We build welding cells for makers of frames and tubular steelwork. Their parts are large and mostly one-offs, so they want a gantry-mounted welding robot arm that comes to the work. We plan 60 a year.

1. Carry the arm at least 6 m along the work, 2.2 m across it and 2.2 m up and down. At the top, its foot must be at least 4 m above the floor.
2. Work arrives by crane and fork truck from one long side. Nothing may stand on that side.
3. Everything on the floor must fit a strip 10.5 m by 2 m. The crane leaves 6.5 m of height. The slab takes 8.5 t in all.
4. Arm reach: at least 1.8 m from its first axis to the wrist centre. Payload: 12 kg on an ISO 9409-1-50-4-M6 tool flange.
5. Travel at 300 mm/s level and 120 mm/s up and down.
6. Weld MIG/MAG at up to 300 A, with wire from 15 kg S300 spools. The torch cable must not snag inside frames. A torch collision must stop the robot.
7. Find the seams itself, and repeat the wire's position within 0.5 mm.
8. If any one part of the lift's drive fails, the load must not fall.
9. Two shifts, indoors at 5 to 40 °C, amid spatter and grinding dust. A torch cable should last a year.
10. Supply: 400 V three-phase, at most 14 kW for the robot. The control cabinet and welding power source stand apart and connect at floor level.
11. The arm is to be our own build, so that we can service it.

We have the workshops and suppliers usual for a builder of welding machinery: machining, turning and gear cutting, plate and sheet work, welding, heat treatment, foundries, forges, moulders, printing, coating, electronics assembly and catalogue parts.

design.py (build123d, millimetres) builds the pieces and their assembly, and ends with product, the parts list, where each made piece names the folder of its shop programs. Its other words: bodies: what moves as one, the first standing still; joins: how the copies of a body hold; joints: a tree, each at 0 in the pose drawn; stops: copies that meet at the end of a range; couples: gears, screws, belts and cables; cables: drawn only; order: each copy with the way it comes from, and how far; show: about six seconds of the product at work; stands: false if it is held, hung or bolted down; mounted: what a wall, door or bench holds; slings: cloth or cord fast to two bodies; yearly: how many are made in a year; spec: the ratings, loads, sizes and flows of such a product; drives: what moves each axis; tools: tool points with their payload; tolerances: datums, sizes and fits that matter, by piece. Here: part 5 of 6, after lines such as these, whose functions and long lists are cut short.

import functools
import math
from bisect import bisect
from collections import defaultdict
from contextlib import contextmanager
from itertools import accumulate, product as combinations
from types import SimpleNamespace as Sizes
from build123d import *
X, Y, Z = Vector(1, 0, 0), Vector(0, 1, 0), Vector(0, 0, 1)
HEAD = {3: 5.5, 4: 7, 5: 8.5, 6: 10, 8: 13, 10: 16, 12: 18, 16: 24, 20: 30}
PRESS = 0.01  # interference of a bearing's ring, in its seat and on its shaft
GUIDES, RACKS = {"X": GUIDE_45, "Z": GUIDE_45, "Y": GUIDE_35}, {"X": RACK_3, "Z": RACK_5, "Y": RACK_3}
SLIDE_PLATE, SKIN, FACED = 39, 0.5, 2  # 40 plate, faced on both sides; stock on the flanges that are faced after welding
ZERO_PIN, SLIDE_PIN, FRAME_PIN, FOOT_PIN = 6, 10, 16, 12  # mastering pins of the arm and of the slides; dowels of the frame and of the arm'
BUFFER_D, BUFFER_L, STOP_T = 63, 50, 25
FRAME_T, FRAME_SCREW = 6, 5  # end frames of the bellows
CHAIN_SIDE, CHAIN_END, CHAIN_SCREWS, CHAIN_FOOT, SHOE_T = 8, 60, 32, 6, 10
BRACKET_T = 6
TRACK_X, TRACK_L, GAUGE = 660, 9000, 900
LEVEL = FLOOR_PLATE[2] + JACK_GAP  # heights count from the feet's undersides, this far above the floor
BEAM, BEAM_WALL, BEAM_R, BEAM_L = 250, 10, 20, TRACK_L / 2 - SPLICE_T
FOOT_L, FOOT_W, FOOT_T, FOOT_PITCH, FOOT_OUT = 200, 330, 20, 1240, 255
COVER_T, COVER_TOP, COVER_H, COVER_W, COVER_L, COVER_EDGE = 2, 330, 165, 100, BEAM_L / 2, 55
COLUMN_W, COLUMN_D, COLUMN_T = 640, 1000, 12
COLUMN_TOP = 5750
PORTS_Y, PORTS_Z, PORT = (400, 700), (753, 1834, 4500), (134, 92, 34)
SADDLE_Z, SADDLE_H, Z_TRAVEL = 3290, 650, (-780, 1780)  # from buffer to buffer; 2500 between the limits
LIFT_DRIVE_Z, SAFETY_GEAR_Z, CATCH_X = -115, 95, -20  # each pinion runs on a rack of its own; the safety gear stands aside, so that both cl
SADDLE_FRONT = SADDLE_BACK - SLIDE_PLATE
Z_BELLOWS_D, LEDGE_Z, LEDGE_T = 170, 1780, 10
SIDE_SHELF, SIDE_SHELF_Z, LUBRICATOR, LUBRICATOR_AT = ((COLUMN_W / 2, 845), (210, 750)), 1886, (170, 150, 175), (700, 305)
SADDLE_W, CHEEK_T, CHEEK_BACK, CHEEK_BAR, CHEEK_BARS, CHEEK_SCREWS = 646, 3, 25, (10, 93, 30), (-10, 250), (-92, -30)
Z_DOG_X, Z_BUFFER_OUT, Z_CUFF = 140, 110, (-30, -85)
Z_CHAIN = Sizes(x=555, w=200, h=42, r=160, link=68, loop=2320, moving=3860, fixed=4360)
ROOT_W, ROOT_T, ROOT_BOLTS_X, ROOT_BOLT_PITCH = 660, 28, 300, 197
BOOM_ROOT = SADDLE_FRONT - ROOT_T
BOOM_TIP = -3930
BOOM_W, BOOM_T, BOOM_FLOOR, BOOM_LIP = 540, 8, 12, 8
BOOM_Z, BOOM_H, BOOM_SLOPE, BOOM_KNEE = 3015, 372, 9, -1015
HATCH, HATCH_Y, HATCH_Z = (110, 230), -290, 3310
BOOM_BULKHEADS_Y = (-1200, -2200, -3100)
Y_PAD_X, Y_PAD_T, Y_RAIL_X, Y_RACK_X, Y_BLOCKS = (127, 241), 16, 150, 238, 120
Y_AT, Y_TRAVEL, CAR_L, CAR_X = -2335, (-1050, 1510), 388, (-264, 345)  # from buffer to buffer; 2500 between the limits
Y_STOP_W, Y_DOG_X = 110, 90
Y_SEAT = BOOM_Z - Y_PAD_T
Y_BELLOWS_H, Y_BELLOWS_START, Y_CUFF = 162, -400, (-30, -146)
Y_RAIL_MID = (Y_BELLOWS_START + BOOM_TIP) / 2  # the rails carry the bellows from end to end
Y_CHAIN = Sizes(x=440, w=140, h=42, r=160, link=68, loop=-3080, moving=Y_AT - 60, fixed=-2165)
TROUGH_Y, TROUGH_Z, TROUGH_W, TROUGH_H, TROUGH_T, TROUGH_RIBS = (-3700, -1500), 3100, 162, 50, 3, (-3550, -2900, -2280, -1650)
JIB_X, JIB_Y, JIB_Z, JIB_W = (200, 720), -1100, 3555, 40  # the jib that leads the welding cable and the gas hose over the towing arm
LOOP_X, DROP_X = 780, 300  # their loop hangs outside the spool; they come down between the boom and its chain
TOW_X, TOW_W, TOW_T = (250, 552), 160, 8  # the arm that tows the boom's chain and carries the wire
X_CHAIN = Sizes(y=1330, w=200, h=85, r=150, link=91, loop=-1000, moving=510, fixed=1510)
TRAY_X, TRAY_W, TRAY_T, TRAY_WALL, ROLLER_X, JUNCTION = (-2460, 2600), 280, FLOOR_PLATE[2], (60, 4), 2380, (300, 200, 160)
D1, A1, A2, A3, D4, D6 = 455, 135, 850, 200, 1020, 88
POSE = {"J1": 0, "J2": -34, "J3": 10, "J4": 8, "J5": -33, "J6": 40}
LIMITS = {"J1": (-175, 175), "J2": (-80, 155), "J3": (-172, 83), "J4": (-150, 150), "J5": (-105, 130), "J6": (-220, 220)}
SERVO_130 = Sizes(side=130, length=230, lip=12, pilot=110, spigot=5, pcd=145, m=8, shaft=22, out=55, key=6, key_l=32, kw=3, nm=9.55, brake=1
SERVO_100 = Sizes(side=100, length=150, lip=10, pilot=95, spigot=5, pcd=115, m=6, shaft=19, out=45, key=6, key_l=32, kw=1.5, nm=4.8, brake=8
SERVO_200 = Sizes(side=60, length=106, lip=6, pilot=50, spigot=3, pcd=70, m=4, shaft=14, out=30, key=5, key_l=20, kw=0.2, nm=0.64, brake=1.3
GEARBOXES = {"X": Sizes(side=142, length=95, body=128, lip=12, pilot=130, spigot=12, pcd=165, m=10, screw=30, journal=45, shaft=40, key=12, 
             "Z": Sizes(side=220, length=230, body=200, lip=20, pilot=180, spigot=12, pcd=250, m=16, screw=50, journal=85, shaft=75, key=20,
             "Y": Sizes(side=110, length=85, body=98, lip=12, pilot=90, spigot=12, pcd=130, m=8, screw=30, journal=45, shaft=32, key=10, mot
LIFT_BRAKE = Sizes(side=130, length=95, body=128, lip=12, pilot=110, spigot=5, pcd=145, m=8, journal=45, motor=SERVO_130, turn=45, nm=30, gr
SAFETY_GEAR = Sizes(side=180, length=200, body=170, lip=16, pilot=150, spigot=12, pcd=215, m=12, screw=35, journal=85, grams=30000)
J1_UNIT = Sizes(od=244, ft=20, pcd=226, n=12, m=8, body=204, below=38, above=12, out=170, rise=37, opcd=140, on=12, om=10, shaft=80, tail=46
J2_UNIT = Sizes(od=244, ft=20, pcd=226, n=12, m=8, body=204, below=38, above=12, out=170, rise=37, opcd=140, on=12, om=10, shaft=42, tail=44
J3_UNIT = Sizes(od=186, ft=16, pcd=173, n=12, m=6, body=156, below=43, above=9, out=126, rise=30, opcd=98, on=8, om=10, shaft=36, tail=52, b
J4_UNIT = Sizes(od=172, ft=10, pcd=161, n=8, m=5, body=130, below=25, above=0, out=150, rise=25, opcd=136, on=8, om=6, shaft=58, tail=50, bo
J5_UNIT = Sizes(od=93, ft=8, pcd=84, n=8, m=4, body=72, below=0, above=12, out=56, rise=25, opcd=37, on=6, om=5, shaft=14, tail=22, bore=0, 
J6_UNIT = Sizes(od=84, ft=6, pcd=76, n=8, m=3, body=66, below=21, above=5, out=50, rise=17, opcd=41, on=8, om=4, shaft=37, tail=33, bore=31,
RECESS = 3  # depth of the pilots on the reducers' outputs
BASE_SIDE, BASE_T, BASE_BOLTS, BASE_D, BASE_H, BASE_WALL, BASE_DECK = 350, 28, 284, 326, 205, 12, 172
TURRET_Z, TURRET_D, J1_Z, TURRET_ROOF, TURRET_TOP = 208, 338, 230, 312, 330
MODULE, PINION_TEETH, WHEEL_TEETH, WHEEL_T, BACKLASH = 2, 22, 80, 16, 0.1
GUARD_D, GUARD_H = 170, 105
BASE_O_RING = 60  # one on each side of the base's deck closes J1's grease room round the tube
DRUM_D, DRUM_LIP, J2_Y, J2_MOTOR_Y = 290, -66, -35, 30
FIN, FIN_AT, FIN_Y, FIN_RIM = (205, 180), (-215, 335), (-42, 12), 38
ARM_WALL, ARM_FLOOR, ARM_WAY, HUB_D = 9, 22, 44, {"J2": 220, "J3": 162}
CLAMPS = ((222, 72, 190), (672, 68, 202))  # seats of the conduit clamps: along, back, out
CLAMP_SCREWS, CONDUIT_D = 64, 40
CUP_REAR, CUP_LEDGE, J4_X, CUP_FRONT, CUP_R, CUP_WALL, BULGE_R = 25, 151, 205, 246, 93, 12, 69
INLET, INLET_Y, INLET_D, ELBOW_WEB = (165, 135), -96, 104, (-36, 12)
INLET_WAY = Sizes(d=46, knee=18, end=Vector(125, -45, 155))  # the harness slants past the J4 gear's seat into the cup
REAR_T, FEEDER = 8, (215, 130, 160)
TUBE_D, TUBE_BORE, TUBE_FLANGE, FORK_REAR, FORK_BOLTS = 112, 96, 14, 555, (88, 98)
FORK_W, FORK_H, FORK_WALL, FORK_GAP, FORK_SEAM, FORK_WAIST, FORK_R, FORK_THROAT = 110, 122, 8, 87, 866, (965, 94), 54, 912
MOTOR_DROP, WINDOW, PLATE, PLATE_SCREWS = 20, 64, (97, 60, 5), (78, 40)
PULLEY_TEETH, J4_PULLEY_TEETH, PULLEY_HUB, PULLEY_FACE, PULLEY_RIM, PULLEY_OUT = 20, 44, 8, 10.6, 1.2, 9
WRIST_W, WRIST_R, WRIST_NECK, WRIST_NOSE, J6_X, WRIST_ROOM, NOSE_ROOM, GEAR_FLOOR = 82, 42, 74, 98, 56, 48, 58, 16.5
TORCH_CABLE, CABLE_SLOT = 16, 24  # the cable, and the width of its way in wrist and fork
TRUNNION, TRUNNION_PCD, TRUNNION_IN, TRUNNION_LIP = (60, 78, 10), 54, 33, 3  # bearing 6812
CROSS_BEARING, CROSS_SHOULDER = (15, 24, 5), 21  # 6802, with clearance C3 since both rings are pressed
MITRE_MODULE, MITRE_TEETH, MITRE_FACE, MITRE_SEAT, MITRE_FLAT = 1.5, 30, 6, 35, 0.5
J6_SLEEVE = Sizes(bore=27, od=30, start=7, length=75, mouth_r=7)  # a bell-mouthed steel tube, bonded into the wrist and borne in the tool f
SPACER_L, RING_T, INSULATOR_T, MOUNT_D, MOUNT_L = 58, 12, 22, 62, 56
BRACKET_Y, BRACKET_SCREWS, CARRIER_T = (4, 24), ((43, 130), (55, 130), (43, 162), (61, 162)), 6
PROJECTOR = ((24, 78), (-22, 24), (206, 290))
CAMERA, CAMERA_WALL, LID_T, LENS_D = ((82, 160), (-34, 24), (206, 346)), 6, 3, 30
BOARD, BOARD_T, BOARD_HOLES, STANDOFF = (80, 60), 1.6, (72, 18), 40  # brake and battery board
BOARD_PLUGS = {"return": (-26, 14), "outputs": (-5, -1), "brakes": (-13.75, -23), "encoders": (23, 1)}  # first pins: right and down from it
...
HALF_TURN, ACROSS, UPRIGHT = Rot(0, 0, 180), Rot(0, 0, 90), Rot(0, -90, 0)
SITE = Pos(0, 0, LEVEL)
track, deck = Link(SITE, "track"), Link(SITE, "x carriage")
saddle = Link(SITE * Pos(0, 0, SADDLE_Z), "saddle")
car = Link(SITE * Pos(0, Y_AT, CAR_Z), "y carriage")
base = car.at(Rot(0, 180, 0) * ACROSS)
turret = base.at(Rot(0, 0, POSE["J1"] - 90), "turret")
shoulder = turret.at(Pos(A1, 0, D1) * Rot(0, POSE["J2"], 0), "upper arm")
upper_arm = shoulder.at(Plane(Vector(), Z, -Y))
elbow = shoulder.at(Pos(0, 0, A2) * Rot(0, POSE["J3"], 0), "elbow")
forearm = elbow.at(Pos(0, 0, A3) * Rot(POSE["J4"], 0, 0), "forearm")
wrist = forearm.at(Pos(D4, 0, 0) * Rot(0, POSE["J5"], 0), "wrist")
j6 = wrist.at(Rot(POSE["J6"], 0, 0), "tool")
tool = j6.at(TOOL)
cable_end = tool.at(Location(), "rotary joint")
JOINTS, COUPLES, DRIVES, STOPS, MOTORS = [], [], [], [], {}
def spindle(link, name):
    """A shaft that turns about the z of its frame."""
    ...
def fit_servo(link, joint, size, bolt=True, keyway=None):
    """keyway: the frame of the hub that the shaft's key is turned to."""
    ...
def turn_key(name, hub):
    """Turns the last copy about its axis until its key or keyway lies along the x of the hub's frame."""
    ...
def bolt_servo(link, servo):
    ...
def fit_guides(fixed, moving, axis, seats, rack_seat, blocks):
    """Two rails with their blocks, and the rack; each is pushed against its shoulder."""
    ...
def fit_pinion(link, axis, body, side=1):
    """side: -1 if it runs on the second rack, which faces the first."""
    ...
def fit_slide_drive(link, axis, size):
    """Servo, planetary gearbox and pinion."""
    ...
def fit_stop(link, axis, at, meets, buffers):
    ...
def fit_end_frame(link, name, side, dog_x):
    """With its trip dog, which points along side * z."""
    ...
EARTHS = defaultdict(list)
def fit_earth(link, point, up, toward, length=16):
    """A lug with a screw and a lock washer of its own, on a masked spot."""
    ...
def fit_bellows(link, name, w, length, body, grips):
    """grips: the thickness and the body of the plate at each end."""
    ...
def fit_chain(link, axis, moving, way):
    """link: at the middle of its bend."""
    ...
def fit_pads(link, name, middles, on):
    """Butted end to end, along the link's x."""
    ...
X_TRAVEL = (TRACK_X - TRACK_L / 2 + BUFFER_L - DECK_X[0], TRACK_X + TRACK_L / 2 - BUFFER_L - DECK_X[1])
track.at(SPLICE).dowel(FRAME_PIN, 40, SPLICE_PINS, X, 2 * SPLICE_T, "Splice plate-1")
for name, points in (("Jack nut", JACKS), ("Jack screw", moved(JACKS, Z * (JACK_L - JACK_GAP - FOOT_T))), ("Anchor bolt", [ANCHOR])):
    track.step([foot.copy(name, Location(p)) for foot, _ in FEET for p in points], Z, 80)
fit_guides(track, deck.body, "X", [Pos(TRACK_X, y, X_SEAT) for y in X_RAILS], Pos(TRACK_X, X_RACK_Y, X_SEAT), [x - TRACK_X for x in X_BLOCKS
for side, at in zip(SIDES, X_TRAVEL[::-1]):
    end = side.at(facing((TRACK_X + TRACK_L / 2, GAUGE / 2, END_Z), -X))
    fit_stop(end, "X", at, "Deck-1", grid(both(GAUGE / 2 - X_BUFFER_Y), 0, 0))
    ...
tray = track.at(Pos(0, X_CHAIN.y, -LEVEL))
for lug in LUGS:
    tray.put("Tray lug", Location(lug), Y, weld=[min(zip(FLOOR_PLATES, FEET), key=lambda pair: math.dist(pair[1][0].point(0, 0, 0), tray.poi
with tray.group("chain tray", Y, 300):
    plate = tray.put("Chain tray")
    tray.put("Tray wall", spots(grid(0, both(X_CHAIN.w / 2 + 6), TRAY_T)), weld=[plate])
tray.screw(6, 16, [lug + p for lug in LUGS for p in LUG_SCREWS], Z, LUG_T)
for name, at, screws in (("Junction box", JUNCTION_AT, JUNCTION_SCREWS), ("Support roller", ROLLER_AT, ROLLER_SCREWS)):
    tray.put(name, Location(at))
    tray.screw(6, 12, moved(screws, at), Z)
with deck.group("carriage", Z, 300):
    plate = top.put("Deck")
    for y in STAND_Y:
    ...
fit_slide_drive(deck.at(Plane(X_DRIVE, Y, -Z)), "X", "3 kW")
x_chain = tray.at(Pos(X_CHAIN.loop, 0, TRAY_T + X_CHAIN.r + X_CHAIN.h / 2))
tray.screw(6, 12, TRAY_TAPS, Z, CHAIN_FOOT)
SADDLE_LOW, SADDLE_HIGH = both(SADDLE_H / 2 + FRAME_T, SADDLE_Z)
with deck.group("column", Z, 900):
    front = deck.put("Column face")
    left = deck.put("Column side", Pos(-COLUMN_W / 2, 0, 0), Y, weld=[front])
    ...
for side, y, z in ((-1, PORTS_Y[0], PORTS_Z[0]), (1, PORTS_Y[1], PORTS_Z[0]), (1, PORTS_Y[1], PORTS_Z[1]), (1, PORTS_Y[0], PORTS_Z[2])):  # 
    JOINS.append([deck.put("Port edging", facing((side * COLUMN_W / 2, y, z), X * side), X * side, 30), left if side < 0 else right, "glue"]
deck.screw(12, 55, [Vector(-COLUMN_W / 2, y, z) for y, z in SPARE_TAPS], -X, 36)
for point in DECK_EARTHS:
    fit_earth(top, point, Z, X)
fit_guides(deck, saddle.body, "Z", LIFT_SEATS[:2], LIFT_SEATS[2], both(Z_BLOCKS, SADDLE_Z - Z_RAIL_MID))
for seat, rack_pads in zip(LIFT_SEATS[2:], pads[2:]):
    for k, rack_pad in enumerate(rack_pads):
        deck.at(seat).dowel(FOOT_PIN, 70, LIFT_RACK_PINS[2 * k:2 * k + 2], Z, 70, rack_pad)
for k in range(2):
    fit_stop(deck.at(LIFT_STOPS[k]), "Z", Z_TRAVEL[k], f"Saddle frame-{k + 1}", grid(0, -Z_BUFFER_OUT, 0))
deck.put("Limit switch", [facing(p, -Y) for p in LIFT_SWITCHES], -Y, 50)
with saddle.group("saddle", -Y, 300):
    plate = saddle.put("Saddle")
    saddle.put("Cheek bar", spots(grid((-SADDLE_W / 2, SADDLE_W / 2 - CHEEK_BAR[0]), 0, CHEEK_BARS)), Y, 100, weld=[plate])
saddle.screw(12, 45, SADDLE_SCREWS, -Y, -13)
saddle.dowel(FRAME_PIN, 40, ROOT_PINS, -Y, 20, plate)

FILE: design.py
fit_slide_drive(saddle.at(Z_DRIVE), "Z", "3 kW")  # the boom's 14.5 kN: 920 N m on the gearbox, 68 MPa on the key, 175 MPa in a tooth
catch = saddle.at(Z_CATCH)  # stops the boom on a rack of its own, should the drive's gears, key, pinion or rack fail
with catch.group("safety gear", -Z, 700):
    catch.step([catch.copy("Safety gear case"), catch.copy("Safety gear shaft", body="safety pinion")], Z, 100)
    fit_pinion(catch, "Z", "safety pinion", -1)
catch.screw(SAFETY_GEAR.m, SAFETY_GEAR.screw, corners(SAFETY_GEAR, 0), -Z, SAFETY_GEAR.lip)
for side, z in ((-1, SADDLE_LOW), (1, SADDLE_HIGH - FRAME_T)):
    fit_end_frame(saddle.at(Pos(0, 0, z - SADDLE_Z)), "Saddle frame", side, Z_DOG_X)
    saddle.screw(6, 16, moved(Z_FRAME_SCREWS, Z * side * SADDLE_H / 2), Z * side, FRAME_T)
LOWER_BELLOWS, UPPER_BELLOWS = SADDLE_LOW - LEDGE_Z - LEDGE_T, COLUMN_TOP - SADDLE_HIGH
fit_bellows(deck.at(Pos(0, 0, LEDGE_Z + LEDGE_T)), "Lower lift bellows", COLUMN_W, LOWER_BELLOWS, saddle.body, ((LEDGE_T, deck.body), (FRAME_T, saddle.body)))
fit_bellows(deck.at(Pos(0, 0, SADDLE_HIGH)), "Upper lift bellows", COLUMN_W, UPPER_BELLOWS, saddle.body, ((FRAME_T, saddle.body), (LEDGE_T, deck.body)))
for side in (-1, 1):
    saddle.put("Saddle cheek", Pos(side * (SADDLE_W + CHEEK_T) / 2 - CHEEK_T / 2, 0, 0), X * side, 50)
    saddle.screw(8, 12, grid(side * SADDLE_W / 2, CHEEK_SCREWS, CHEEK_BARS), X * side, CHEEK_T)


# ---- Boom
def under_boom(y):
    return Plane((0, y, BOOM_LOW), X, -Y)


CAR_NEAR, CAR_FAR = Y_AT + CAR_L / 2 + FRAME_T, Y_AT - CAR_L / 2 - FRAME_T
BOOM_STOPS = (under_boom(CAR_FAR + Y_TRAVEL[0] - BUFFER_L).location * Rot(0, 180, 0), under_boom(CAR_NEAR + Y_TRAVEL[1] + BUFFER_L).location)
BOOM_SEAT = Plane((0, Y_RAIL_MID, Y_SEAT - SADDLE_Z), Y, -Z).location
with saddle.group("boom", -Y, 700):
    floor = saddle.put("Boom floor", Pos(0, 0, BOOM_LOW))
    sides = saddle.put("Boom side", spots(grid((-BOOM_SIDE, BOOM_SIDE - BOOM_T), 0, 0)), weld=[floor])
    saddle.put("Boom bulkhead", [Plane((0, y, (BOOM_LOW + BOOM_FLOOR + BOOM_HIGH) / 2), X, -Y) for y in BOOM_BULKHEADS_Y], travel=500, weld=[floor, *sides])
    roof = saddle.put("Boom roof", Pos(0, BOOM_KNEE, BOOM_HIGH), weld=sides)
    saddle.put("Root flange", way=Y, weld=[floor, roof, *sides])
    saddle.put("Boom tip", under_boom(BOOM_TIP), -Y, weld=[floor, roof, *sides])
    for turn in (Location(), HALF_TURN):
        fit_pads(saddle.at(BOOM_SEAT * turn), "Boom pad", pad_middles("Y"), floor)
    trough = saddle.at(Pos(0, 0, TROUGH_Z - SADDLE_Z))
    trough.put("Boom trough", weld=trough.put("Boom chain bracket", spots(grid(0, TROUGH_RIBS, 0)), X, weld=sides[1:]))
    jib = saddle.at(Pos(0, JIB_Y, JIB_Z - SADDLE_Z))
    jib.put("Cable jib", SIDE_ON, weld=[roof])
    saddle.put("Boom stop", list(BOOM_STOPS), -Z, weld=[floor])
    saddle.put("Boom frame", under_boom(Y_BELLOWS_START + FRAME_T), -Z, weld=[floor])
saddle.screw(16, 60, ROOT_BOLTS, -Y, ROOT_T)
for side in (-1, 1):
    hatch = saddle.at(Pos(side * BOOM_SIDE, HATCH_Y, HATCH_Z - SADDLE_Z))
    hatch.put("Hatch cover" if side < 0 else "Cable hatch", Pos((side - 1) * COVER_T / 2, 0, 0), X * side, 50)
    hatch.screw(4, 10, grid(0, 0, HATCH_SCREWS), X * side, COVER_T)
saddle.put("Grommet", facing((BOOM_SIDE + COVER_T, HATCH_Y, HATCH_Z - SADDLE_Z), X), X, 20)
roof_hatch = saddle.at(Pos(0, BOOM_KNEE, BOOM_HIGH)).at(ROOF_SEAT)
roof_hatch.put("Roof cover", travel=50)
roof_hatch.screw(6, 10, ROOF_SCREWS, Z, COVER_T)
for point, toward in zip(BOOM_EARTHS, (Z, X)):
    fit_earth(saddle, point, -Y, toward)
z_fixed = deck.at(Z_FIXED)
z_fixed.put("Lift chain bracket", way=X)
z_fixed.screw(8, 16, WALL_SCREWS, X, BRACKET_T)
z_chain = deck.at(Plane((Z_CHAIN.x, Z_CHAIN_Y, Z_CHAIN.loop), Z, Y))
fit_chain(z_chain, "Z", saddle.body, Y)
z_fixed.screw(6, 12, Z_FIXED_SCREWS, Y, BRACKET_T)
saddle.put("Lift chain arm", SIDE_ON.offset(-BOOM_ROOT), -Y, 100)
saddle.screw(8, 20, LIFT_ARM_SCREWS, -Y, BRACKET_T)
saddle.screw(6, 12, Z_SHOE_SCREWS, -Y, BRACKET_T)
fit_guides(saddle, car.body, "Y", [BOOM_SEAT * Pos(0, x, 0) for x in both(Y_RAIL_X)], BOOM_SEAT * Pos(0, Y_RACK_X, 0), both(Y_BLOCKS, Y_AT - Y_RAIL_MID))
for k in range(2):
    fit_stop(saddle.at(BOOM_STOPS[k]), "Y", Y_TRAVEL[k], f"Carriage frame-{k + 1}", grid(0, -Y_BUFFER_OUT, 0))
saddle.put("Limit switch", [facing(p + Z * BOOM_LOW, -Z) for p in BOOM_SWITCHES], -Z, 50)
with car.group("cross carriage", -Z, 300):
    car.put("Y carriage")
    base.dowel(FOOT_PIN, 40, BASE_PINS, Z, 22, "Y carriage-1")
    for point in CAR_EARTHS:
        fit_earth(car, point, Z, X)
car.screw(10, 45, CAR_SCREWS, -Z, -11)
for side, y in ((-1, CAR_FAR + FRAME_T), (1, CAR_NEAR)):
    fit_end_frame(saddle.at(under_boom(y), car.body), "Carriage frame", -side, Y_DOG_X)
    car.screw(6, 16, [Vector(x, side * CAR_L / 2, SLIDE_PLATE / 2) for x, _ in Y_FRAME_SCREWS], Y * side, FRAME_T)
INNER_BELLOWS, OUTER_BELLOWS = Y_BELLOWS_START - CAR_NEAR, CAR_FAR - BOOM_TIP
fit_bellows(saddle.at(under_boom(Y_BELLOWS_START)), "Inner boom bellows", BOOM_W, INNER_BELLOWS, car.body, ((FRAME_T, saddle.body), (FRAME_T, car.body)))
fit_bellows(saddle.at(under_boom(CAR_FAR)), "Outer boom bellows", BOOM_W, OUTER_BELLOWS, car.body, ((FRAME_T, car.body), (FRAME_T, saddle.body)))
car.put("Carriage skirt", Pos(CAR_X[0], 0, 0), -X, 50)
car.screw(5, 12, grid(CAR_X[0], CAR_SIDE_SCREWS, SLIDE_PLATE / 2), -X, CHEEK_T)
fit_slide_drive(car.at(Plane(CAR_DRIVE.origin, -Y, Z)), "Y", "1500 W")
y_chain = trough.at(Plane((Y_CHAIN.x, Y_CHAIN.loop, TROUGH_T + Y_CHAIN.r + Y_CHAIN.h / 2), Y, Z))
fit_chain(y_chain, "Y", car.body, Z)
trough.screw(6, 16, TROUGH_SCREWS, Z, CHAIN_FOOT)
trough.put("Nut M6", [facing(p - Z * TROUGH_T, -Z) for p in TROUGH_SCREWS], -Z, 20)
tow = car.at(Pos(0, CAR_ARM_Y, SLIDE_PLATE))
with tow.group("towing arm", X, 400):
    tow.put("Y chain arm")
    tow.put("Spool case", SPOOL_SEAT, X, 50)
    tow.at(SPOOL_SEAT).screw(8, 20, SPOOL_SCREWS, -Z, TOW_T)
tow.screw(8, 50, TOW_SCREWS, -Z, SLIDE_PLATE)
tow.screw(6, 16, Y_SHOE_SCREWS, Z)


# ---- Arm, built on a stand from its foot out
def fit_reducer(housing, output, joint, input_body, way=Z):
    """housing and output: the reducer's frame on the two links."""
    parts = [housing.copy(f"{joint} reducer case"), output.copy(f"{joint} reducer output"), housing.copy(f"{joint} reducer input", body=input_body)]
    housing.step(parts, way, 150)
    return parts


def reduce(joint, follows, ratio, parts):
    COUPLES.append({"follows": follows, "drive": joint, "ratio": ratio, "between": parts[:0:-1], "unit": True})


def fit_pulley(link, name, body, shaft, turn):
    pulley = link.at(Rot(0, 0, turn), body)
    copy = pulley.put(name, travel=40)
    pulley.set_screw(4, 6, pulley_screw(shaft), Y, shaft - 0.02)
    return copy


def belt_frame(motor, joint, driven):
    """On the motor's pulley, with x toward the driven one."""
    origin = motor.offset(PULLEY_OUT).origin
    return Plane(origin, (driven - origin) - motor.z_dir * (driven - origin).dot(motor.z_dir), motor.z_dir)


def fit_belt_motor(link, joint, size, motor, belt, way):
    on_motor = link.at(motor)
    with on_motor.group(f"{joint} motor", way, 200):
        on_motor.put("Motor plate", HALF_TURN if motor.x_dir.dot(belt.x_dir) > 0 else Location())
        fit_servo(on_motor, joint, size, keyway=link.at(belt).at(Rot(0, 0, pulley_phase(joint, False))))
        pulley = fit_pulley(link.at(belt), "Motor pulley", f"{joint} rotor", SERVO_200.shaft, pulley_phase(joint, False))
    on_motor.screw(4, 12, MOTOR_PLATE_SCREWS, way, PLATE[2] * (way == Z))
    return pulley


def fit_belt(link, joint, belt):
    _steps[-1].append({"put": [link.copy(f"{joint} belt", belt)], "in_place": "threaded"})


def belted(joint, drive, between):
    COUPLES.append({"follows": f"{joint} rotor", "drive": drive, "between": between, "belt": f"{joint} belt-1"})


O_RINGS = {"Reducer O-ring": (J1_UNIT.body, CORD), "Small reducer O-ring": (J3_UNIT.body, CORD), "Motor O-ring": (SERVO_130.pilot, CORD), "Small motor O-ring": (SERVO_100.pilot, THIN_CORD),
           "Wrist O-ring": (J6_UNIT.body, THIN_CORD), "Trunnion O-ring": (46, THIN_CORD), "Sleeve O-ring": (J6_SLEEVE.od, THIN_CORD), "Glass O-ring": (37, THIN_CORD),
           "Base O-ring": (BASE_O_RING, CORD)}


def fit_o_ring(seat, name):
    seat.put(name, Pos(0, 0, -o_ring_depth(O_RINGS[name][1]) / 2), travel=20)


def fit_cross_bearing(link, travel):
    outer, inner = link.copy("Cross bearing outer"), link.copy("Cross bearing inner", body="J6 cross shaft")
    link.step([outer, inner], -Z, travel)
    JOINS.extend([[outer, "Trunnion-1", "press"], [inner, "Cross shaft-1", "press"]])


def fit_zero_block(link):
    link.put("Zero block", travel=40)
    link.screw(5, 30, ZERO_SCREWS, Z, ZERO_BLOCK[2])


def fit_arm_stops(link, joint, points, up, lug):
    """points: for the low and the high end of the range."""
    for point, end, side in zip(points, LIMITS[joint], (-1, 1)):
        link.screw(10, 20, [point], up)
        sleeve = link.put("Stop sleeve", facing(point, up), up, 15)
        JOINS.append([sleeve, f"Cap screw M10x20-{len(PLACES['Cap screw M10x20'])}", "glue"])
        STOPS.append({"joint": joint, "at": end + side * STOP_PAST - POSE[joint], "between": [sleeve, lug]})

with base.group("arm", Z, 500):
    base.put("Base")
    fit_o_ring(base.at(facing(Z * J1_FACE, Z)), "Base O-ring")
    with turret.group("turret", Z, 300):
        turret.put("Turret")
        turret.screw(12, 25, [J1_STOP], -Z)
        for side in (-1, 1):
            STOPS.append({"joint": "J1", "at": side * (180 - math.degrees(math.asin((J1_NOSE[0] + HEAD[12]) / 2 / J1_STOP_R))), "between": ["Cap screw M12x25-1", "Base-1"]})
        JOINS.append([turret.put("Sleeve seal", Pos(0, 0, TURRET_ROOF + 2), -Z, 150), "Turret-1", "press"])
        seat = turret.at(J1_SEAT)
        fit_o_ring(seat, "Reducer O-ring")
        with seat.group("J1 reducer", Z, 150):
            parts = fit_reducer(seat, base.at(J1_SEAT), "J1", "J1 wheel")
            wheel = turret.at(Pos(0, 0, WHEEL_Z), "J1 wheel")
            wheel.put("J1 wheel", travel=40)
            wheel.screw(5, 20, ring(Plane.XY, 69, 6), Z, WHEEL_T - RECESS)
        seat.screw(8, 35, case_screws(J1_UNIT), Z, J1_UNIT.ft)
        spindle(turret.at(Pos(0, 0, WHEEL_Z)), "J1 wheel")
        reduce("J1", "J1 wheel", -J1_UNIT.ratio, parts)
        motor = turret.at(J1_MOTOR)
        fit_o_ring(turret.at(facing(J1_MOTOR.origin, Z)), "Motor O-ring")
        with motor.group("J1 motor", -Z, 300):
            fit_servo(motor, "J1", "3 kW", False)
            pinion = motor.at(Pos(0, 0, SERVO_130.out), "J1 rotor")
            pinion.put("J1 pinion", travel=60)
            pinion.set_screw(6, 8, PINION_SCREW, Y, SERVO_130.shaft - 0.02)
        bolt_servo(motor, SERVO_130)
        guard = motor.at(facing(Z * REAR_TAPS[0].Z, -Z))
        guard.put("Encoder guard", travel=80)
        guard.screw(5, 16, [Vector(p.X, p.Y, 0) for p in REAR_TAPS], Z, 6, GUARD_H)
        COUPLES.append({"follows": "J1 rotor", "drive": "J1 wheel", "ratio": WHEEL_TEETH / PINION_TEETH, "between": ["J1 pinion-1", "J1 wheel-1"]})
        turret.put("Grease plug", spots(J1_PLUGS), travel=20)
    base.screw(10, 40, output_screws(J1_UNIT, J1_SEAT), -Z, J1_FACE - BASE_DECK)
    fit_o_ring(base.at(facing(Z * BASE_DECK, -Z)), "Base O-ring")
    base.put("Harness sleeve", Pos(0, 0, BASE_DECK), -Z, 350)
    base.screw(5, 16, SLEEVE_SCREWS, -Z, 6)
    panel_link = base.at(BOX_FACE)
    with panel_link.group("connector plate", Z, 100):
        panel_link.put("Connector plate")
        panel_link.put("Standoff", spots(moved(BOARD_CORNERS, -Z * STANDOFF)), -Z, 30)
        panel_link.screw(3, 16, BOARD_CORNERS, Z, PANEL_T)
        fit_earth(panel_link, PANEL_EARTH, Z, X, 12)
        for name, socket in SOCKETS.items():
            panel_link.put(name, Location(socket.at + Z * PANEL_T), travel=40)
            panel_link.screw(4, 10, moved(socket_screws(socket), socket.at), Z, PANEL_T + SOCKET_LIP)
        panel_link.put("Brake board", Pos(0, 0, -STANDOFF) * Rot(180, 0, 0), -Z, 30)
        panel_link.screw(3, 10, BOARD_CORNERS, -Z, STANDOFF + BOARD_T)
    panel_link.screw(5, 16, PLATE_FIXINGS, Z, PANEL_T)
    fit_zero_block(base.at(BASE_ZERO))
    for seat in BASE_BLANKS:
        base.screw(12, 12, [seat.origin], seat.z_dir)
    base.put("Grease plug", BASE_VENT, BASE_VENT.z_dir, 20)

    # J2
    seat = turret.at(J2_SEAT)
    fit_o_ring(seat, "Reducer O-ring")
    parts = fit_reducer(seat, upper_arm.at(ARM_SEATS["J2"][0]), "J2", "J2 rotor")
    seat.screw(8, 35, case_screws(J2_UNIT), Z, J2_UNIT.ft)
    turn_key("J2 reducer input", turret.at(J2_MOTOR))
    fit_o_ring(turret.at(J2_PAD), "Motor O-ring")
    fit_servo(turret.at(J2_MOTOR), "J2", "3 kW")
    reduce("J2", "J2 rotor", -J2_UNIT.ratio, parts)
    turret.put("Grease plug", [facing(p, Y) for p in J2_PLUGS], Y, 20)
    fit_zero_block(turret.at(WAIST_ZERO))
    fit_zero_block(turret.at(TURRET_ZERO))
    fit_arm_stops(turret, "J2", J2_STOPS, -Y, "Upper arm-1")
    upper_arm.put("Upper arm", travel=100)
    upper_arm.screw(10, 40, output_screws(J2_UNIT, ARM_SEATS["J2"][0], ARM_FLOOR), Z)
    for seat in CLAMPS:
        upper_arm.put("Conduit clamp", Location(seat), travel=50)
        upper_arm.screw(6, 20, clamp_screws(seat), Z, 12)

    # J3 and J4
    fit_arm_stops(upper_arm, "J3", J3_STOPS[::-1], -Z, "Elbow-1")
    with elbow.group("elbow", Y, 200):
        elbow.put("Elbow")
        fit_zero_block(elbow.at(ELBOW_ZERO))
        seat = elbow.at(J3_SEAT)
        fit_o_ring(seat, "Small reducer O-ring")
        parts = fit_reducer(seat, upper_arm.at(ARM_SEATS["J3"][0]), "J3", "J3 rotor")
        seat.screw(6, 30, case_screws(J3_UNIT), Z, J3_UNIT.ft)
        turn_key("J3 reducer input", elbow.at(J3_MOTOR))
        fit_o_ring(elbow.at(J3_PAD), "Small motor O-ring")
        fit_servo(elbow.at(J3_MOTOR), "J3", "1500 W")
        reduce("J3", "J3 rotor", J3_UNIT.ratio, parts)
        elbow.put("Grease plug", [facing(p, Y) for p in J3_PLUGS], Y, 20)
        hood = elbow.at(J3_PAD)
        hood.put("Motor hood", travel=200)
        hood.screw(4, 12, HOOD_SCREWS, Z, 4)
        seat, belt = elbow.at(J4_SEAT), belt_frame(J4_MOTOR, "J4", J4_SEAT.origin)
        with seat.group("J4 reducer", Z, 150):
            parts = fit_reducer(seat, forearm.at(J4_OUT), "J4", "J4 input")
            large = elbow.at(belt.location * Pos(J4_CENTRES, 0, 0), "J4 input").at(Rot(0, 0, pulley_phase("J4", True)))
            large.put("Large pulley", way=-Z, travel=40)
            large.set_screw(4, 6, pulley_screw(J4_UNIT.shaft), Y, J4_UNIT.shaft - 0.02)
        seat.screw(5, 20, case_screws(J4_UNIT), Z, J4_UNIT.ft)
        spindle(seat, "J4 input")
        reduce("J4", "J4 input", -J4_UNIT.ratio, parts)
        fit_belt(elbow, "J4", belt)  # laid on from the open rear; the motor's pulley then slides into its loop
        belted("J4", "J4 input", [fit_belt_motor(elbow, "J4", "400 W", J4_MOTOR, belt, -Z), "Large pulley-1"])
        rear = elbow.at(Pos(CUP_REAR, 0, 0))
        with rear.group("feeder", -X, 100):
            rear.put("Elbow cover")
            rear.put("Wire feeder", Pos(-REAR_T, 0, A3), -X, 50)
            rear.screw(6, 20, moved(FEEDER_SCREWS, Z * A3), X)
        elbow.screw(5, 20, REAR_SCREWS, -X, REAR_T)
        inlet = elbow.at(INLET_SEAT)
        inlet.put("Conduit inlet", travel=50)
        inlet.screw(6, 25, INLET_SCREWS, Z, 14)
    upper_arm.screw(10, 40, output_screws(J3_UNIT, ARM_SEATS["J3"][0], ARM_FLOOR), Z)
    forearm.put("Forearm sleeve", facing(X * TUBE_ROOT, X), X, 100)
    forearm.put("Forearm tube", way=X, travel=100)
    forearm.screw_from_sides(6, 25, output_screws(J4_UNIT, J4_OUT, TUBE_FLANGE), X, 0, Z * 200, 40)
    JOINS.extend([pin, "Forearm tube-1", "press"] for pin in forearm.put("Dowel", [facing(p - X * 8, X) for p in FORK_DOWELS], X, 30))

    # J5 and J6
    with forearm.group("wrist", X, 100):
        forearm.put("Forearm fork")
        JOINS.append([forearm.put("Throat curtain", Pos(CURTAIN_X, 0, 0), X, 290), "Forearm fork-1", "glue"])
        wrist.put("Wrist body", way=X, travel=150)
        seat = forearm.at(J5_SEAT)
        parts = fit_reducer(seat, wrist.at(J5_OUT), "J5", "J5 input", -Z)
        seat.screw(4, 16, case_screws(J5_UNIT), -Z)
        wrist.screw(5, 20, output_screws(J5_UNIT, J5_OUT, 10), Y, lift=WRIST_W)
        JOINS.extend([cap, "Wrist body-1", "press"] for cap in wrist.put("Sealing cap", [facing(p - Y * CAP_T, Y) for p in WRIST_CAPS], Y, 60))
        spindle(seat, "J5 input")
        reduce("J5", "J5 input", -J5_UNIT.ratio, parts)
        seat = wrist.at(J6_SEAT)
        fit_o_ring(seat, "Wrist O-ring")
        cross, j6_belt = wrist.at(CROSS), belt_frame(WRIST_MOTORS["J6"], "J6", X * D4)
        shaft = forearm.at(Plane(X * D4, j6_belt.x_dir, Y).location * Rot(0, 0, pulley_phase("J6", True)), "J6 cross shaft")  # its keys lie under the pulley's keyway
        turn = Vector(cross.way(X)).get_signed_angle(Vector(shaft.way(X)), Vector(cross.way(Z)))
        with seat.group("J6 reducer", Z, 100):
            parts = fit_reducer(seat, j6.at(J6_SEAT), "J6", "J6 input")
            mitre = wrist.at(facing(Vector(), X).location * Rot(0, 0, 180 / MITRE_TEETH - turn), "J6 input")
            turn_key("J6 reducer input", mitre)
            mitre.put("Hollow mitre gear", way=-Z, travel=30)
            for point, way in mitre_screws(MITRE_SEAT):
                mitre.set_screw(4, 5, point, way, MITRE_SEAT - 2 * MITRE_FLAT)
        seat.screw(3, 12, case_screws(J6_UNIT), Z, J6_UNIT.ft)
        spindle(seat, "J6 input")
        reduce("J6", "J6 input", -J6_UNIT.ratio, parts)
        with cross.group("trunnion", Z, 100):  # built under the bench press, then pressed into the fork by the large bearing's outer ring
            cross.put("Trunnion")
            bearing = cross.at(Pos(0, 0, FORK_W / 2 - TRUNNION[2]))
            rings = [bearing.copy("Trunnion bearing outer", body=forearm.body), bearing.copy("Trunnion bearing inner")]
            bearing.step(rings, -Z, 30)
            with cross.group("cross shaft", Z, 70):  # the shaft stands on the anvil and takes its outer bearing first
                shaft.put("Cross shaft")
                fit_cross_bearing(cross.at(Pos(0, 0, TRUNNION_OUT - CROSS_BEARING[2])), 50)
            fit_cross_bearing(cross.at(Pos(0, 0, TRUNNION_IN)), 30)  # by both rings at once; a stepped anvil backs trunnion and shaft
            cross.put("Trunnion O-ring", Pos(0, 0, TRUNNION_GROOVE.z + TRUNNION_GROOVE.w / 2), -Z, 30)
            for key, way in zip(CROSS_KEYS.values(), (Z, -Z)):
                shaft.step([shaft.copy("Parallel key", key)], X, 6, way * 40)
            shaft.put("Mitre gear", way=-Z, travel=30)
            for point, way in mitre_screws(CROSS_BEARING[0]):
                shaft.set_screw(4, 5, point, way, CROSS_BEARING[0] + PRESS)
        cross.screw(3, 25, ring(Plane.XY, TRUNNION_PCD, 6, 30, TRUNNION_OUT), Z)
        JOINS.extend([[rings[0], "Forearm fork-1", "press"], [rings[1], "Trunnion-1", "press"]])
        spindle(cross.at(Pos(0, 0, TRUNNION_IN)), "J6 cross shaft")
        COUPLES.append({"follows": "J6 cross shaft", "drive": "J6 input", "ratio": -1, "between": ["Mitre gear-1", "Hollow mitre gear-1"]})
        for joint, shaft in (("J5", "J5 input"), ("J6", "J6 cross shaft")):
            motor = WRIST_MOTORS[joint]
            belt = belt_frame(motor, joint, X * D4)
            driven = fit_pulley(forearm.at(belt.location * Pos(belt_centres(joint), 0, 0)), "Pulley", shaft, SERVO_200.shaft, pulley_phase(joint, True))
            if joint == "J5":
                turn_key("J5 reducer input", Link(PLACES["Pulley"][-1], shaft))
            belted(joint, shaft, [fit_belt_motor(forearm, joint, "200 W", motor, belt, Z), driven])
            fit_belt(forearm, joint, belt)
            side = forearm.at(Plane((0, motor.origin.Y, 0), X, motor.z_dir))
            for name, posts in (("Belt cover", SIDE_SCREWS), ("Wrist cover", CHEEK_COVER_SCREWS)):
                side.put(name, travel=60)
                side.screw(4, 12, [Vector(*p) for p in posts], Z, 5)
    forearm.screw_from_sides(6, 25, FORK_SCREWS, -X, TUBE_FLANGE, Z * 200)
    JOINS.append([wrist.put("Wrist sleeve", facing(X * J6_SLEEVE.start, X), X, 90), "Wrist body-1", "glue"])  # retaining compound, which also seals
    with tool.group("tool flange", Z, 40):  # the greased O-ring lies in its gland, and the sleeve's lead-in opens it
        tool.put("Tool flange")
        tool.put("Sleeve O-ring", Pos(0, 0, SLEEVE_GLAND[1] / 2 - FLANGE_T), -Z, 30)
    tool.screw(4, 16, FLANGE_SCREWS, Z, -5)
    wrist.put("Zero lug", J6_ZERO, -Z, 30)
    wrist.at(J6_ZERO).screw(4, 12, J6_ZERO_SCREWS, Z, ZERO_LUG[1])
    for point, up in zip(WRIST_PLUGS, (-Z, Z)):
        wrist.put("Grease plug", facing(point, up), up, 40)
base.screw_from_sides(16, 60, BASE_BOLT_POINTS, Z, BASE_T, X * 400, 70)

# ---- Torch and seam camera
JOINS.append([tool.put("Dowel", Location(FLANGE_PIN - Z * 8), travel=30), "Tool flange-1", "press"])
tool.put("Torch spacer", travel=40)
tool.screw(6, 20, FLANGE_TAPS, Z, SPACER_FOOT)
with tool.group("seam camera", Z, 60):
    tool.put("Camera carrier")
    tool.put("Camera bracket", way=-Y, travel=40)
    tool.screw(5, 25, [Vector(x, BRACKET_Y[0], z) for x, z in BRACKET_SCREWS], -Y)
    tool.put("Camera ring", way=-Z, travel=40)
    tool.screw(4, 20, RING_SCREWS, -Z, RING_T)
    tool.put("Camera case", way=-Y, travel=40)
    JOINS.append([tool.put("Camera window", Location(LENS), travel=20), "Camera case-1", "glue"])  # bedded in silicone
    fit_o_ring(tool.at(Location(LENS - Z * GLASS_SINK)), "Glass O-ring")
    tool.put("Cover glass", Location(LENS), travel=20)
    tool.put("Camera gland", [facing(p, -Z) for p in GLANDS], -Z, 30)
    tool.put("Camera module", way=-Y, travel=80)
    tool.screw(4, 20, CAMERA_SCREWS, Y, CARRIER_T)
    tool.put("Camera lid", Pos(0, CAMERA[1][0], 0), -Y, 30)
    tool.put("Spatter shield", travel=90)
    tool.screw(3, 10, LID_SCREWS[::2], -Y, LID_T)
    tool.screw(3, 12, LID_SCREWS[1::2], -Y, LID_T + SHIELD_T)
tool.put("Torch insulator", travel=300)
tool.screw(5, 35, INSULATOR_SCREWS, Z, MOUNT_Z - INSULATOR_SINK)
tool.put("Torch mount", travel=200)
tool.screw(5, 25, MOUNT_SCREWS, Z, MOUNT_Z + 12, MOUNT_L)
tool.step([tool.copy("Line projector"), tool.copy("Projector nose")], -Y, 100)
tool.screw(4, 12, PROJECTOR_SCREWS, Y, CARRIER_T)
with tool.group("torch", Z, 200):
    tool.step([tool.copy(name) for name in ("Torch body", "Neck nut", "Torch neck", "Gas nozzle")], Z, 200)
    tool.step([tool.copy("Rotary joint case"), cable_end.copy("Rotary joint stem")], -Z, 30)
spindle(tool.at(Pos(0, 0, SWIVEL_COLLAR[0])), cable_end.body)


# ======== Axes and drives
for name, on, moves, axis, travel in (("X", track, deck, X, X_TRAVEL), ("Z", deck, saddle, Z, Z_TRAVEL), ("Y", saddle, car, Y, Y_TRAVEL)):
    JOINTS.insert(0, {"name": name, "type": "slide", "on": on.body, "moves": moves.body, "at": list((PLACES[f"{name} guide block"][0] * Pos(0, 0, GUIDES[name].h)).position), "axis": list(axis), "range": list(travel)})
for name, on, moves, at, axis in (("J1", base, turret, J1_SEAT.origin, Z), ("J2", turret, shoulder, Y * J2_Y, Y), ("J3", shoulder, elbow, J3_SEAT.origin, Y),
                                  ("J4", elbow, forearm, J4_OUT.origin, X), ("J5", forearm, wrist, Vector(), Y), ("J6", wrist, j6, J6_SEAT.origin, X)):
    JOINTS.append({"name": name, "type": "hinge", "on": on.body, "moves": moves.body, "at": moves.point(at), "axis": moves.way(axis), "range": [v - POSE[name] for v in LIMITS[name]]})
MAIN = ("X", "Z", "Y", *POSE)
JOINTS.sort(key=lambda joint: MAIN.index(joint["name"]) if joint["name"] in MAIN else len(MAIN))

# At the joint: rated, peak, speed. Rated is the lesser of the reducer's rating and the motor's torque through the gearing
RATINGS = {"X": (6700, 13000, 330), "Z": (18000, 30000, 160), "Y": (2200, 5000, 330), "J1": (980, 2450, 172), "J2": (1078, 2695, 135), "J3": (412, 1029, 259),
           "J4": (76, 216, 294), "J5": (34, 74, 294), "J6": (16, 34, 427)}
for name, (rated, peak, speed) in RATINGS.items():  # J6's motor also turns as far as J5 does, which its couple leaves out
    DRIVES.append({"joint": name, "by": MOTORS[name].by, "rated": rated, "peak": peak, "speed": speed, "brake": True, **({"with": "J5"} if name == "J6" else {})})

# ======== Cables. The cabinet, with its main switch, 32 A breaker, nine servo channels, safety relay and stop buttons, and the welder plug into the junction box
# Rails: 400 V 3~ 32 A to the servo channels; 24 V 16 A, its 0 V earthed, for brakes, sensors and pump; 5 V 2 A for the encoders, backed by the cell on the brake board;
#        42 V 3 A from the welder to the feeder; welding current to 350 A, returning by the clamp on the work.
# Each 24 V branch has a fuse terminal in the junction box: 2 A for each of the ten brakes and 3 A for the pump (0.75 mm2), 1 A for each "limits" lead and for the camera (0.34 mm2).
# X, Z (3 kW, 28 A peak) and Y (1.5 kW, 14 A): channels 7, 8, 9, each by its power lead, which carries the 24 V brake pair, and its encoder lead.
#        The lift's second brake has an output of its own, by "Z brake"; the safety gear's switch goes to a safety input, by "Z catch".
# J1, J2 (3 kW), J3 (1.5 kW), J4 (400 W), J5, J6 (200 W): channels 1 to 6, by "arm power" (18 phases, 6 brakes, 2 returns, earth) and "arm signals" to the base's sockets, then by the harness.
# Limit switches: two to an axis, to the safety inputs, by the "limits" leads. Pump: a 24 V output, by "pump".
# Feeder and torch collision switch (safety input): by "arm signals" and the conduit to the feeder, then by the torch cable's two cores and the slip rings of its rotary joint.
# Camera (Ethernet, 24 V): by "arm signals", the conduit and the forearm, then round the outside of the wrist; it feeds the projector.
# Earth: 16 mm2 from the junction box to each track section, and from lug to lug across each slide to the arm's connector plate; each motor by the earth core of its power lead.
# A stop button, a limit or a collision drops the two-channel relay: arc and wire stop, the channels ramp down, all brakes set, and then the torque is cut (stop category 1).
CABLES = []
BLACK_LEAD, POWER_LEAD, SIGNAL_LEAD, EARTH_LEAD = "black rubber", "#d9772a plastic", "dark grey plastic", "#7fa82a plastic"
LANES = {"X power": 12, "X encoder": 8, "Z power": 12, "Z encoder": 8, "Z brake": 5, "Z catch": 5, "Z limits": 5, "Y limits": 5, "pump": 6,
         "Y power": 10, "Y encoder": 8, "arm power": 20, "arm signals": 14, "earth": 7, "gas": 8, "welding": 24}
TO_ARM = list(LANES)[9:]
LANE_GAP, BUNDLED = 1.5, 0.6  # between cables in a chain; their spacing in two layers


def lay(d, finish, *runs):
    CABLES.append({"d": d, "finish": finish, "through": [point for run in runs for point in run]})


def via(link, *points):
    """Each point: x, y, z and the cable's direction there."""
    return [link.cable(Vector(*p[:3]), p[3]) for p in points]


def hung(link, *points):
    return via(Link(SITE, link.body), *points)


def backward(run):
    return [[on, point, [-v for v in way]] for on, point, way in run[::-1]]


def lane(name, among=LANES):
    """Its place across a chain, and its layer in a bundle."""
    sizes, k = [LANES[other] + LANE_GAP for other in among], list(among).index(name)
    return sum(sizes[:k]) + sizes[k] / 2 - sum(sizes) / 2, 14 if k % 2 else -14


def in_chain(link, axis, moving, u):
    c, lower, upper, side = CHAINS[axis]
    start, end = (upper, lower)[::side]
    r = side * c.r
    return via(link, (start + 20, u, r, -X), (0, u, r, -X), (-c.r, u, 0, -Z * side), (0, u, -r, X)) + via(link.at(Location(), moving.body), (end + 20, u, -r, X))


def to_deck(name):
    u, v = lane(name)
    gland = 60 * round(u / 60)
    return via(tray, (JUNCTION_AT.X - JUNCTION[0] / 2 - 8, gland + (u - gland) / 2, TRAY_T + 45, -X)) + in_chain(x_chain, "X", deck, u) + via(deck, (760 - v, 1040 + 0.8 * u, 560, (0, -1, 1)))


def into_column(name):
    u, v = lane(name)
    return via(deck, *[(x, PORTS_Y[1] + BUNDLED * u, PORTS_Z[0] + v, -X) for x in (400, 280)])


def up_column(name):
    u, v = lane(name)
    y = PORTS_Y[0] + BUNDLED * u
    return (via(deck, (100 + v, PORTS_Y[1] + BUNDLED * u, 950, Z), (100 - v, y, 4320, Z), (280, y, PORTS_Z[2] + v, X), (360, y, PORTS_Z[2] + v, X), (Z_CHAIN.x + u, 290, 4560, -Y))
            + in_chain(z_chain, "Z", saddle, u) + hung(saddle, (Z_CHAIN.x + u, -310, Z_CHAIN.moving + 160, -Y)))


def to_saddle(name):
    return to_deck(name) + into_column(name) + up_column(name)


def down_y_chain(name):
    """Along the trough, round the chain, and down outside the trough."""
    u = -lane(name, TO_ARM)[0]
    end = Y_CHAIN.moving - Y_AT
    return (via(trough, (Y_CHAIN.x - u, TROUGH_Y[1], TROUGH_T + Y_CHAIN.h / 2, -Y)) + in_chain(y_chain, "Y", car, u)
            + via(car, (Y_CHAIN.x + 130 - u / 2, end + 250 + u / 2, 400, (1, 0, -2)), (Y_CHAIN.x + 160 - u / 2, end + 250 + u / 2, 150, -Z)))


def along_boom(name):
    u = lane(name, TO_ARM)[0]
    return hung(saddle, (Y_CHAIN.x + 60 + u, -490, 3650, (0, -1, -8)), (Y_CHAIN.x + u, -700, 3180, (0, -4, -1))) + down_y_chain(name)


def into_boom(name, dy, dz):
    return to_saddle(name) + hung(saddle, (470 + 2 * dy, -440, 3560, -Z), *[(x, HATCH_Y + dy, HATCH_Z + dz, -X) for x in both(30, BOOM_SIDE)[::-1]])


def plug(joint, encoder=False):
    """Into a motor's socket."""
    link, servo = MOTORS[joint].link, MOTORS[joint].servo
    return [link.cable(Vector(-servo.side / 2 - 10, 0, -0.92 * servo.length) if encoder else servo_socket(servo), X)]


for encoder, kind, finish, hatch in ((False, "power", POWER_LEAD, (-6, -5)), (True, "encoder", SIGNAL_LEAD, (-3, 9))):
    k = 24 * encoder
    lay(LANES[f"X {kind}"], finish, to_deck(f"X {kind}"), into_column(f"X {kind}"),
        via(deck, (-280, PORTS_Y[0] + k, PORTS_Z[0], -X), (-340, PORTS_Y[0] + k, PORTS_Z[0], -X), (-430 - k, 260, 740, -Y), (-440, 10, 680 + k, (-1, -2, -1))), plug("X", encoder))
    lay(LANES[f"Z {kind}"], finish, into_boom(f"Z {kind}", *hatch), hung(saddle, (170, -400 - 2 * k, HATCH_Z - 10, (0, -4, -1)), (190, -540 - 2 * k, 3220, (0, -2, -1))), plug("Z", encoder))
    lay(LANES[f"Y {kind}"], BLACK_LEAD, to_saddle(f"Y {kind}"), along_boom(f"Y {kind}"), via(car, (500 + k, 200, -110 - 2 * k, (-1, 0, -1))), plug("Y", encoder))
lay(LANES["Z brake"], SIGNAL_LEAD, into_boom("Z brake", 8, -7), via(saddle, (LIFT_BRAKE.body / 2, SADDLE_FRONT - GEARBOXES["Z"].length - 45, LIFT_DRIVE_Z, -X)))
lay(LANES["Z catch"], SIGNAL_LEAD, into_boom("Z catch", 4, 0), via(saddle, (CATCH_X + 0.3 * SAFETY_GEAR.body, SADDLE_FRONT - SAFETY_GEAR.length + 25, SAFETY_GEAR_Z, -X)))
for name, socket in zip(("arm power", "arm signals"), SOCKETS.values()):
    lay(LANES[name], BLACK_LEAD, to_saddle(name), along_boom(name), [base.at(BOX_FACE).cable(socket.at + Z * (PANEL_T + SOCKET_OUT), -Z)])
lay(LANES["pump"], SIGNAL_LEAD, to_deck("pump"), into_column("pump"),
    via(deck, (150, 760, 900, Z), (150, PORTS_Y[1], 1700, Z), (340, PORTS_Y[1], PORTS_Z[1], X), (520, 800, 1900, Z), (LUBRICATOR_AT[0], 380, 1960, -Y)))

# Limit switches, in the order of their copies: track, lift, boom
TAILS = [via(Link(place, link.body), (0, 0, -SWITCH_TAIL - 30, Z), (0, 0, -SWITCH_TAIL, Z)) for place, link in zip(PLACES["Limit switch"], (track, track, deck, deck, saddle, saddle))]
lay(5, SIGNAL_LEAD, to_deck("Z limits"), into_column("Z limits"), via(deck, (0, 500, 1000, Z), (Z_DOG_X, 150, 1950, Z)), TAILS[2])
lay(5, SIGNAL_LEAD, backward(TAILS[2]), via(deck, (Z_DOG_X, 160, 2300, Z), (Z_DOG_X, 160, 5350, Z)), TAILS[3])
lay(5, SIGNAL_LEAD, into_boom("Y limits", 10, 4), hung(saddle, (170, -420, 3200, (-1, -2, -2))), TAILS[5])
lay(5, SIGNAL_LEAD, backward(TAILS[5]), hung(saddle, (Y_DOG_X, -700, 3160, -Y), (Y_DOG_X, -3500, 3160, -Y)), TAILS[4])


def along_floor(side, x, y, d):
    """From the junction box, behind the chain's tray, to an end of the track."""
    out, z = JUNCTION_AT.X + JUNCTION[0] / 2 + 8, d / 2 - LEVEL
    return (via(tray, (out, 60 + side * d, TRAY_T + 45, X))
            + via(track, (out + 160 + side * 100, y, z, X * side), (x - side * 200, y, z, X * side), (x, GAUGE + FOOT_OUT, z, -Y), (x, GAUGE - BEAM / 2, z, -Y)))


for side, tail, lug in zip((1, -1), TAILS, EARTHS[track.body]):
    end = TRACK_X + side * TRACK_L / 2
    lay(5, SIGNAL_LEAD, along_floor(side, end - side * 30, X_CHAIN.y + 160, 5), tail)
    lay(LANES["earth"], EARTH_LEAD, along_floor(side, end + side * 50, X_CHAIN.y + 175, LANES["earth"]), lug)
lay(LANES["earth"], EARTH_LEAD, to_deck("earth"), EARTHS[deck.body][0])
lay(LANES["earth"], EARTH_LEAD, backward(EARTHS[deck.body][1]), via(deck, (600, 820, 560, Z)), into_column("earth"), up_column("earth"), hung(saddle, (330, -300, 3750, -Z)), EARTHS[saddle.body][0])
lay(LANES["earth"], EARTH_LEAD, backward(EARTHS[saddle.body][1]), hung(saddle, (390, -280, 3300, Z)), along_boom("earth"), EARTHS[car.body][0])
lay(LANES["earth"], EARTH_LEAD, backward(EARTHS[car.body][1]), via(car, (385, 90, 20, (0, 1, -1)), (370, 230, -60, (-1, 2, -1)), (205, 215, -114, (-1, -3, 0))), EARTHS[car.body][2])

# The welding cable and the gas hose have their spare length in a loop behind the boom; from the carriage they hang free to the feeder, with a bight round the base for J1
def behind_boom(name, x, side):
    """side: the face of the jib that it is tied to."""
    y, u = side * (BRACKET_T + LANES[name]) / 2, lane(name, TO_ARM)[0]
    loop = hung(saddle, (x - 90, -440, 3800, (1, 0, -4)), (x, -200, 3135, (0, -1, -6)), (x, -475, 2950, -Y), (x, -870, 3070, (0, -2, 1)))
    over_jib = via(jib, (x, y, -120, Z), (JIB_X[1] - 40, y, 0, -X), (DROP_X + 90, y, 0, -X), (DROP_X, y, -90, -Z), (DROP_X, y, -190, -Z), (Y_CHAIN.x + u - 30, -210, -360, (2, -4, -1)))
    return to_saddle(name) + loop + over_jib + down_y_chain(name)


def round_base(x):
    return via(car, (x - 110, 230, -210, (-2, 1, -2)), (x - 330, 280, -300, (-4, 0, -1)), (645 - x, 265, -370, (-1, -1, -3)))


lay(LANES["welding"], BLACK_LEAD, behind_boom("welding", LOOP_X, 1), round_base(590), hung(car, (15, -2130, 2330, (1, 0, -5))),
    hung(elbow, (180, -2150, 1945, (2, 0, -3)), (300, -2150, 1870, X), (420, -2150, 1930, (2, 0, 3)), (590, -2170, 2170, X), (700, -2230, 1950, -Z)), via(elbow, (-150, 0, A3 - FEEDER[2] / 2 + 4, Z)))
lay(LANES["gas"], BLACK_LEAD, behind_boom("gas", LOOP_X - 25, -1),
    hung(car, (500, -2075, 2700, (-2, 1, -2)), (270, -2025, 2610, (-4, 0, -1)), (40, -2020, 2520, -Z), (200, -2060, 2420, (4, -2, -1)), (335, -2150, 2290, -Z)),
    hung(elbow, (250, -2130, 1720, (-1, 0, -5)), (330, -2110, 1480, (1, 0, -1)), (640, -2130, 1560, (1, 0, 1))), via(elbow, (-150, FEEDER[1] / 2, A3 + 40, -Y)))
# The wire comes off the spool on the carriage, in a liner of 3.5 m that passes no chain
lay(10, "#6b5545 plastic", [tow.at(SPOOL_SEAT).cable(SPOOL_OUTLET, -Y)], round_base(620), hung(car, (-20, -2150, 2340, -Z)),
    hung(elbow, (96, -2150, 1820, (2, 0, -5)), (410, -2150, 1335, (1, 0, -1)), (730, -2170, 1215, X), (980, -2260, 1480, Z)), via(elbow, (CUP_REAR - REAR_T - FEEDER[0] - 20, 0, A3, X)))
SOCKET_BACKS = [socket.at * 1.15 + Z * (PANEL_T - SOCKET_IN) for socket in SOCKETS.values()]  # power, signals


def through_waist(socket, x, y):
    """From a socket of the base, past the brake board and through the sleeve in J1."""
    back = SOCKET_BACKS[socket] + X * 2 * y
    return via(base.at(BOX_FACE), (*back, -Z), (*(back - Z * 80), -Z)) + via(base, (y, -x, BASE_DECK - 10, Z)) + via(turret, (x, y, TURRET_TOP + 8, Z))


def round_shoulder(k):
    """Through the fin's window, and on in the loop that J2 takes up."""
    return via(turret, (-70, -34 - k / 2, 440 + k / 2, (-3, 0, 1)), (-205 - k, 62, 420, (-1, 1, -4)), (FIN_AT[0] - 12 - k, 0, FIN_AT[1], -Y), (-250 - k, -130, 255, (-1, -4, -2)),
               (-230 - k, -240, 290, (2, -1, 2)), (-100 - k, -225, 430, (1, 0, 2)))


# The brake board's four leads are spliced into the harness behind the sockets
for (x, y), d, socket in zip(BOARD_PLUGS.values(), (5, 6, 7, 4), (0, 0, 0, 1)):
    back = SOCKET_BACKS[socket] + X * x
    lay(d, SIGNAL_LEAD, via(base.at(BOX_FACE), (x, y, -STANDOFF - BOARD_T - 6, -Z), (back.X, back.Y, -STANDOFF - 20, Z), (*back, Z)))
ELBOW_LOOP = ((-110, -285, 50, (0, -1, 4)), (30, -320, 160, X))
for encoder, d in ((False, 12), (True, 6)):
    k = 14 * encoder
    lay(d, BLACK_LEAD, through_waist(encoder, -15 + k / 2, 7 + 0.7 * k), via(turret, (-60, -20 - k, 470 + k, (-2, 0, 1)), (-190, 70, 500 + 2 * k, (-1, 3, 0))), plug("J1", encoder))
    lay(d, BLACK_LEAD, through_waist(encoder, 11 - 0.7 * k, 12 + k / 2), via(turret, (22, 75, 385 + k, (1, 3, 0)), (80, 170 + 4 * k, 315, (2, 1, -1))), plug("J2", encoder))
    lay(d - 2 + encoder * 2, BLACK_LEAD, through_waist(encoder, 16 - 0.8 * k, -2 + k / 3), round_shoulder(-24 - k),  # inside the upper arm, then tied to the conduit
        via(upper_arm, (110 - k, 30, 190, -Z), (185, 40 - k, 135, X), (410, 74 - k, 140, X), (650, 70 - k, 146, (4, -1, 0)), (772, 32 - k, 152, (4, -1, 1)), (815, 20 - k, 215, (1, 0, 2))),
        via(elbow, *[(x + 12, y + 20 + k / 2, z - 22, way) for x, y, z, way in ELBOW_LOOP], (170, -150, 75 - k, (0, 3, -1)), (185, -10, 50 - k, Y), (135, 100 + 2 * k, 35, (-2, 0, -1))), plug("J3", encoder))
CONDUIT = (via(upper_arm, *[(x, y, z + CONDUIT_D / 2 + 10, X) for x, y, z in ((CLAMPS[0][0] - 40, *CLAMPS[0][1:]), CLAMPS[0], (430, 120, 204), CLAMPS[1])])
           + via(elbow, *ELBOW_LOOP) + via(elbow.at(INLET_SEAT), (0, 0, 100, -Z), (0, 0, 0, -Z)))
lay(CONDUIT_D, BLACK_LEAD, CONDUIT)


def from_inlet(dz, socket=0):
    """From the base, through the waist and the conduit, into the elbow."""
    return (through_waist(socket, dz / 2 - 2, -13) + round_shoulder(dz) + CONDUIT[:-1]
            + via(elbow, (INLET[0], INLET_Y, INLET[1] + dz, Y), (*(INLET_WAY.end + Z * dz), INLET_SLANT)))


def through_forearm(y, z, dz, socket=0):
    return from_inlet(dz, socket) + via(elbow, (90, y - 6, A3 - 18 + z, (0, 1, 2)), (CUP_LEDGE - 10, y, A3 + z, X)) + via(forearm, (TUBE_ROOT + 10, y, z, X), (FORK_REAR + 20, y, z, X))


lay(7, BLACK_LEAD, from_inlet(-14), via(elbow, (78, 35, A3 - 25, (0, 2, 1))), plug("J4"))
lay(7, BLACK_LEAD, through_forearm(-12, -10, -5), plug("J6"))
lay(7, BLACK_LEAD, through_forearm(-14, 7, 4), via(forearm, (650, -24, 26, X), (692, -24, 26, X), (719, -2, 0, (0, 2, -3))), plug("J5"))
lay(7, SIGNAL_LEAD, from_inlet(13, 1), via(elbow, (CUP_REAR + 30, -14, A3, -X), (CUP_REAR - REAR_T, -14, A3, -X)))  # to the feeder
# The torch cable has the way through J6 to itself, and ends in the torch's rotary joint, so neither J4 nor J6 twists it.
# Its waves in the forearm hold the length that its loop takes at the ends of J5's range
TORCH_HOLE, LEAD_HOLE = ((CURTAIN_X + CURTAIN_T / 2, y, z) for y, z, _ in CURTAIN_WAYS)
lay(TORCH_CABLE, BLACK_LEAD, via(elbow, (CUP_REAR - REAR_T, 0, A3, X)),
    via(forearm, (140, 8, 7, X), (TUBE_ROOT, 12, -5, (4, 0, -1)), (400, 13, -37, X), (FORK_REAR, 12, 8, (5, 0, 2)), (700, 0, 44, X), (*TORCH_HOLE, (10, 0, -7)), (930, 0, -53, X)),
    via(wrist, (J6_SLEEVE.start, 0, -5, (3, 0, 1)), (D6 - 15, 0, 5, X)), via(cable_end, (0, 0, CABLE_END, Z)))
# The camera's lead leaves by the throat, and its loop beside the wrist takes up J5 and J6
DRESS = via(tool, (RING_EYE.X, RING_EYE.Y, SPACER_L, Z), (RING_EYE.X, RING_EYE.Y, RING_TOP, Z), (75, 26, 108, (4, -1, 2)), (122, 0, 148, (1, -1, 2)))
lay(6, SIGNAL_LEAD, through_forearm(0, -16, 9, 1), via(forearm, (650, 24, 22, X), (*LEAD_HOLE, X), (890, 28, -15, (1, 0, -1)), (950, 30, -66, (2, 1, -1)), (1000, 120, -50, (1, 2, 2))),
    via(wrist, (20, 170, 70, (1, 0, 1)), (70, 110, 60, (0, -3, -2))), DRESS, via(tool, (*(GLANDS[1] - Z * 21), Z), (*(GLANDS[1] + Z * 32), Z)))
lay(DRESS_D, BLACK_LEAD, DRESS)  # its sleeve against spatter
lay(4, SIGNAL_LEAD, via(tool, (*(GLANDS[0] + Z * 32), -Z), (*(GLANDS[0] - Z * 21), -Z), (86, -8, 162, -X), (62, -10, PROJECTOR[2][0], Z)))

TEAL, ORANGE, WHITE, BLACK = "#0f8f96 paint", "#e0741f paint", "#e4e2de paint", "black paint"
S355, DC01, IRON, A356, AL, C45 = "structural steel S355", "steel DC01", "ductile iron", "aluminium A356", "aluminium 6061-T6", "steel C45"  # A356 comes from the foundry in temper T6


def made(name, material, finish):
    return {name: {"folder": name.lower().replace(" ", "_"), "material": material, "finish": finish}}


def bought(name, sold_as, material, finish, grams, tapped=(), **more):
    return {name: {"bought": sold_as, "material": material, "finish": finish, "grams": round(grams, 1), **({"threads": list(tapped)} if tapped else {}), **more}}


def male(d, pitch, z0, z1):
    return [{"male": True, "d": d, "pitch": pitch, "from": [0, 0, z0], "to": [0, 0, z1]}]


PIECES = {}
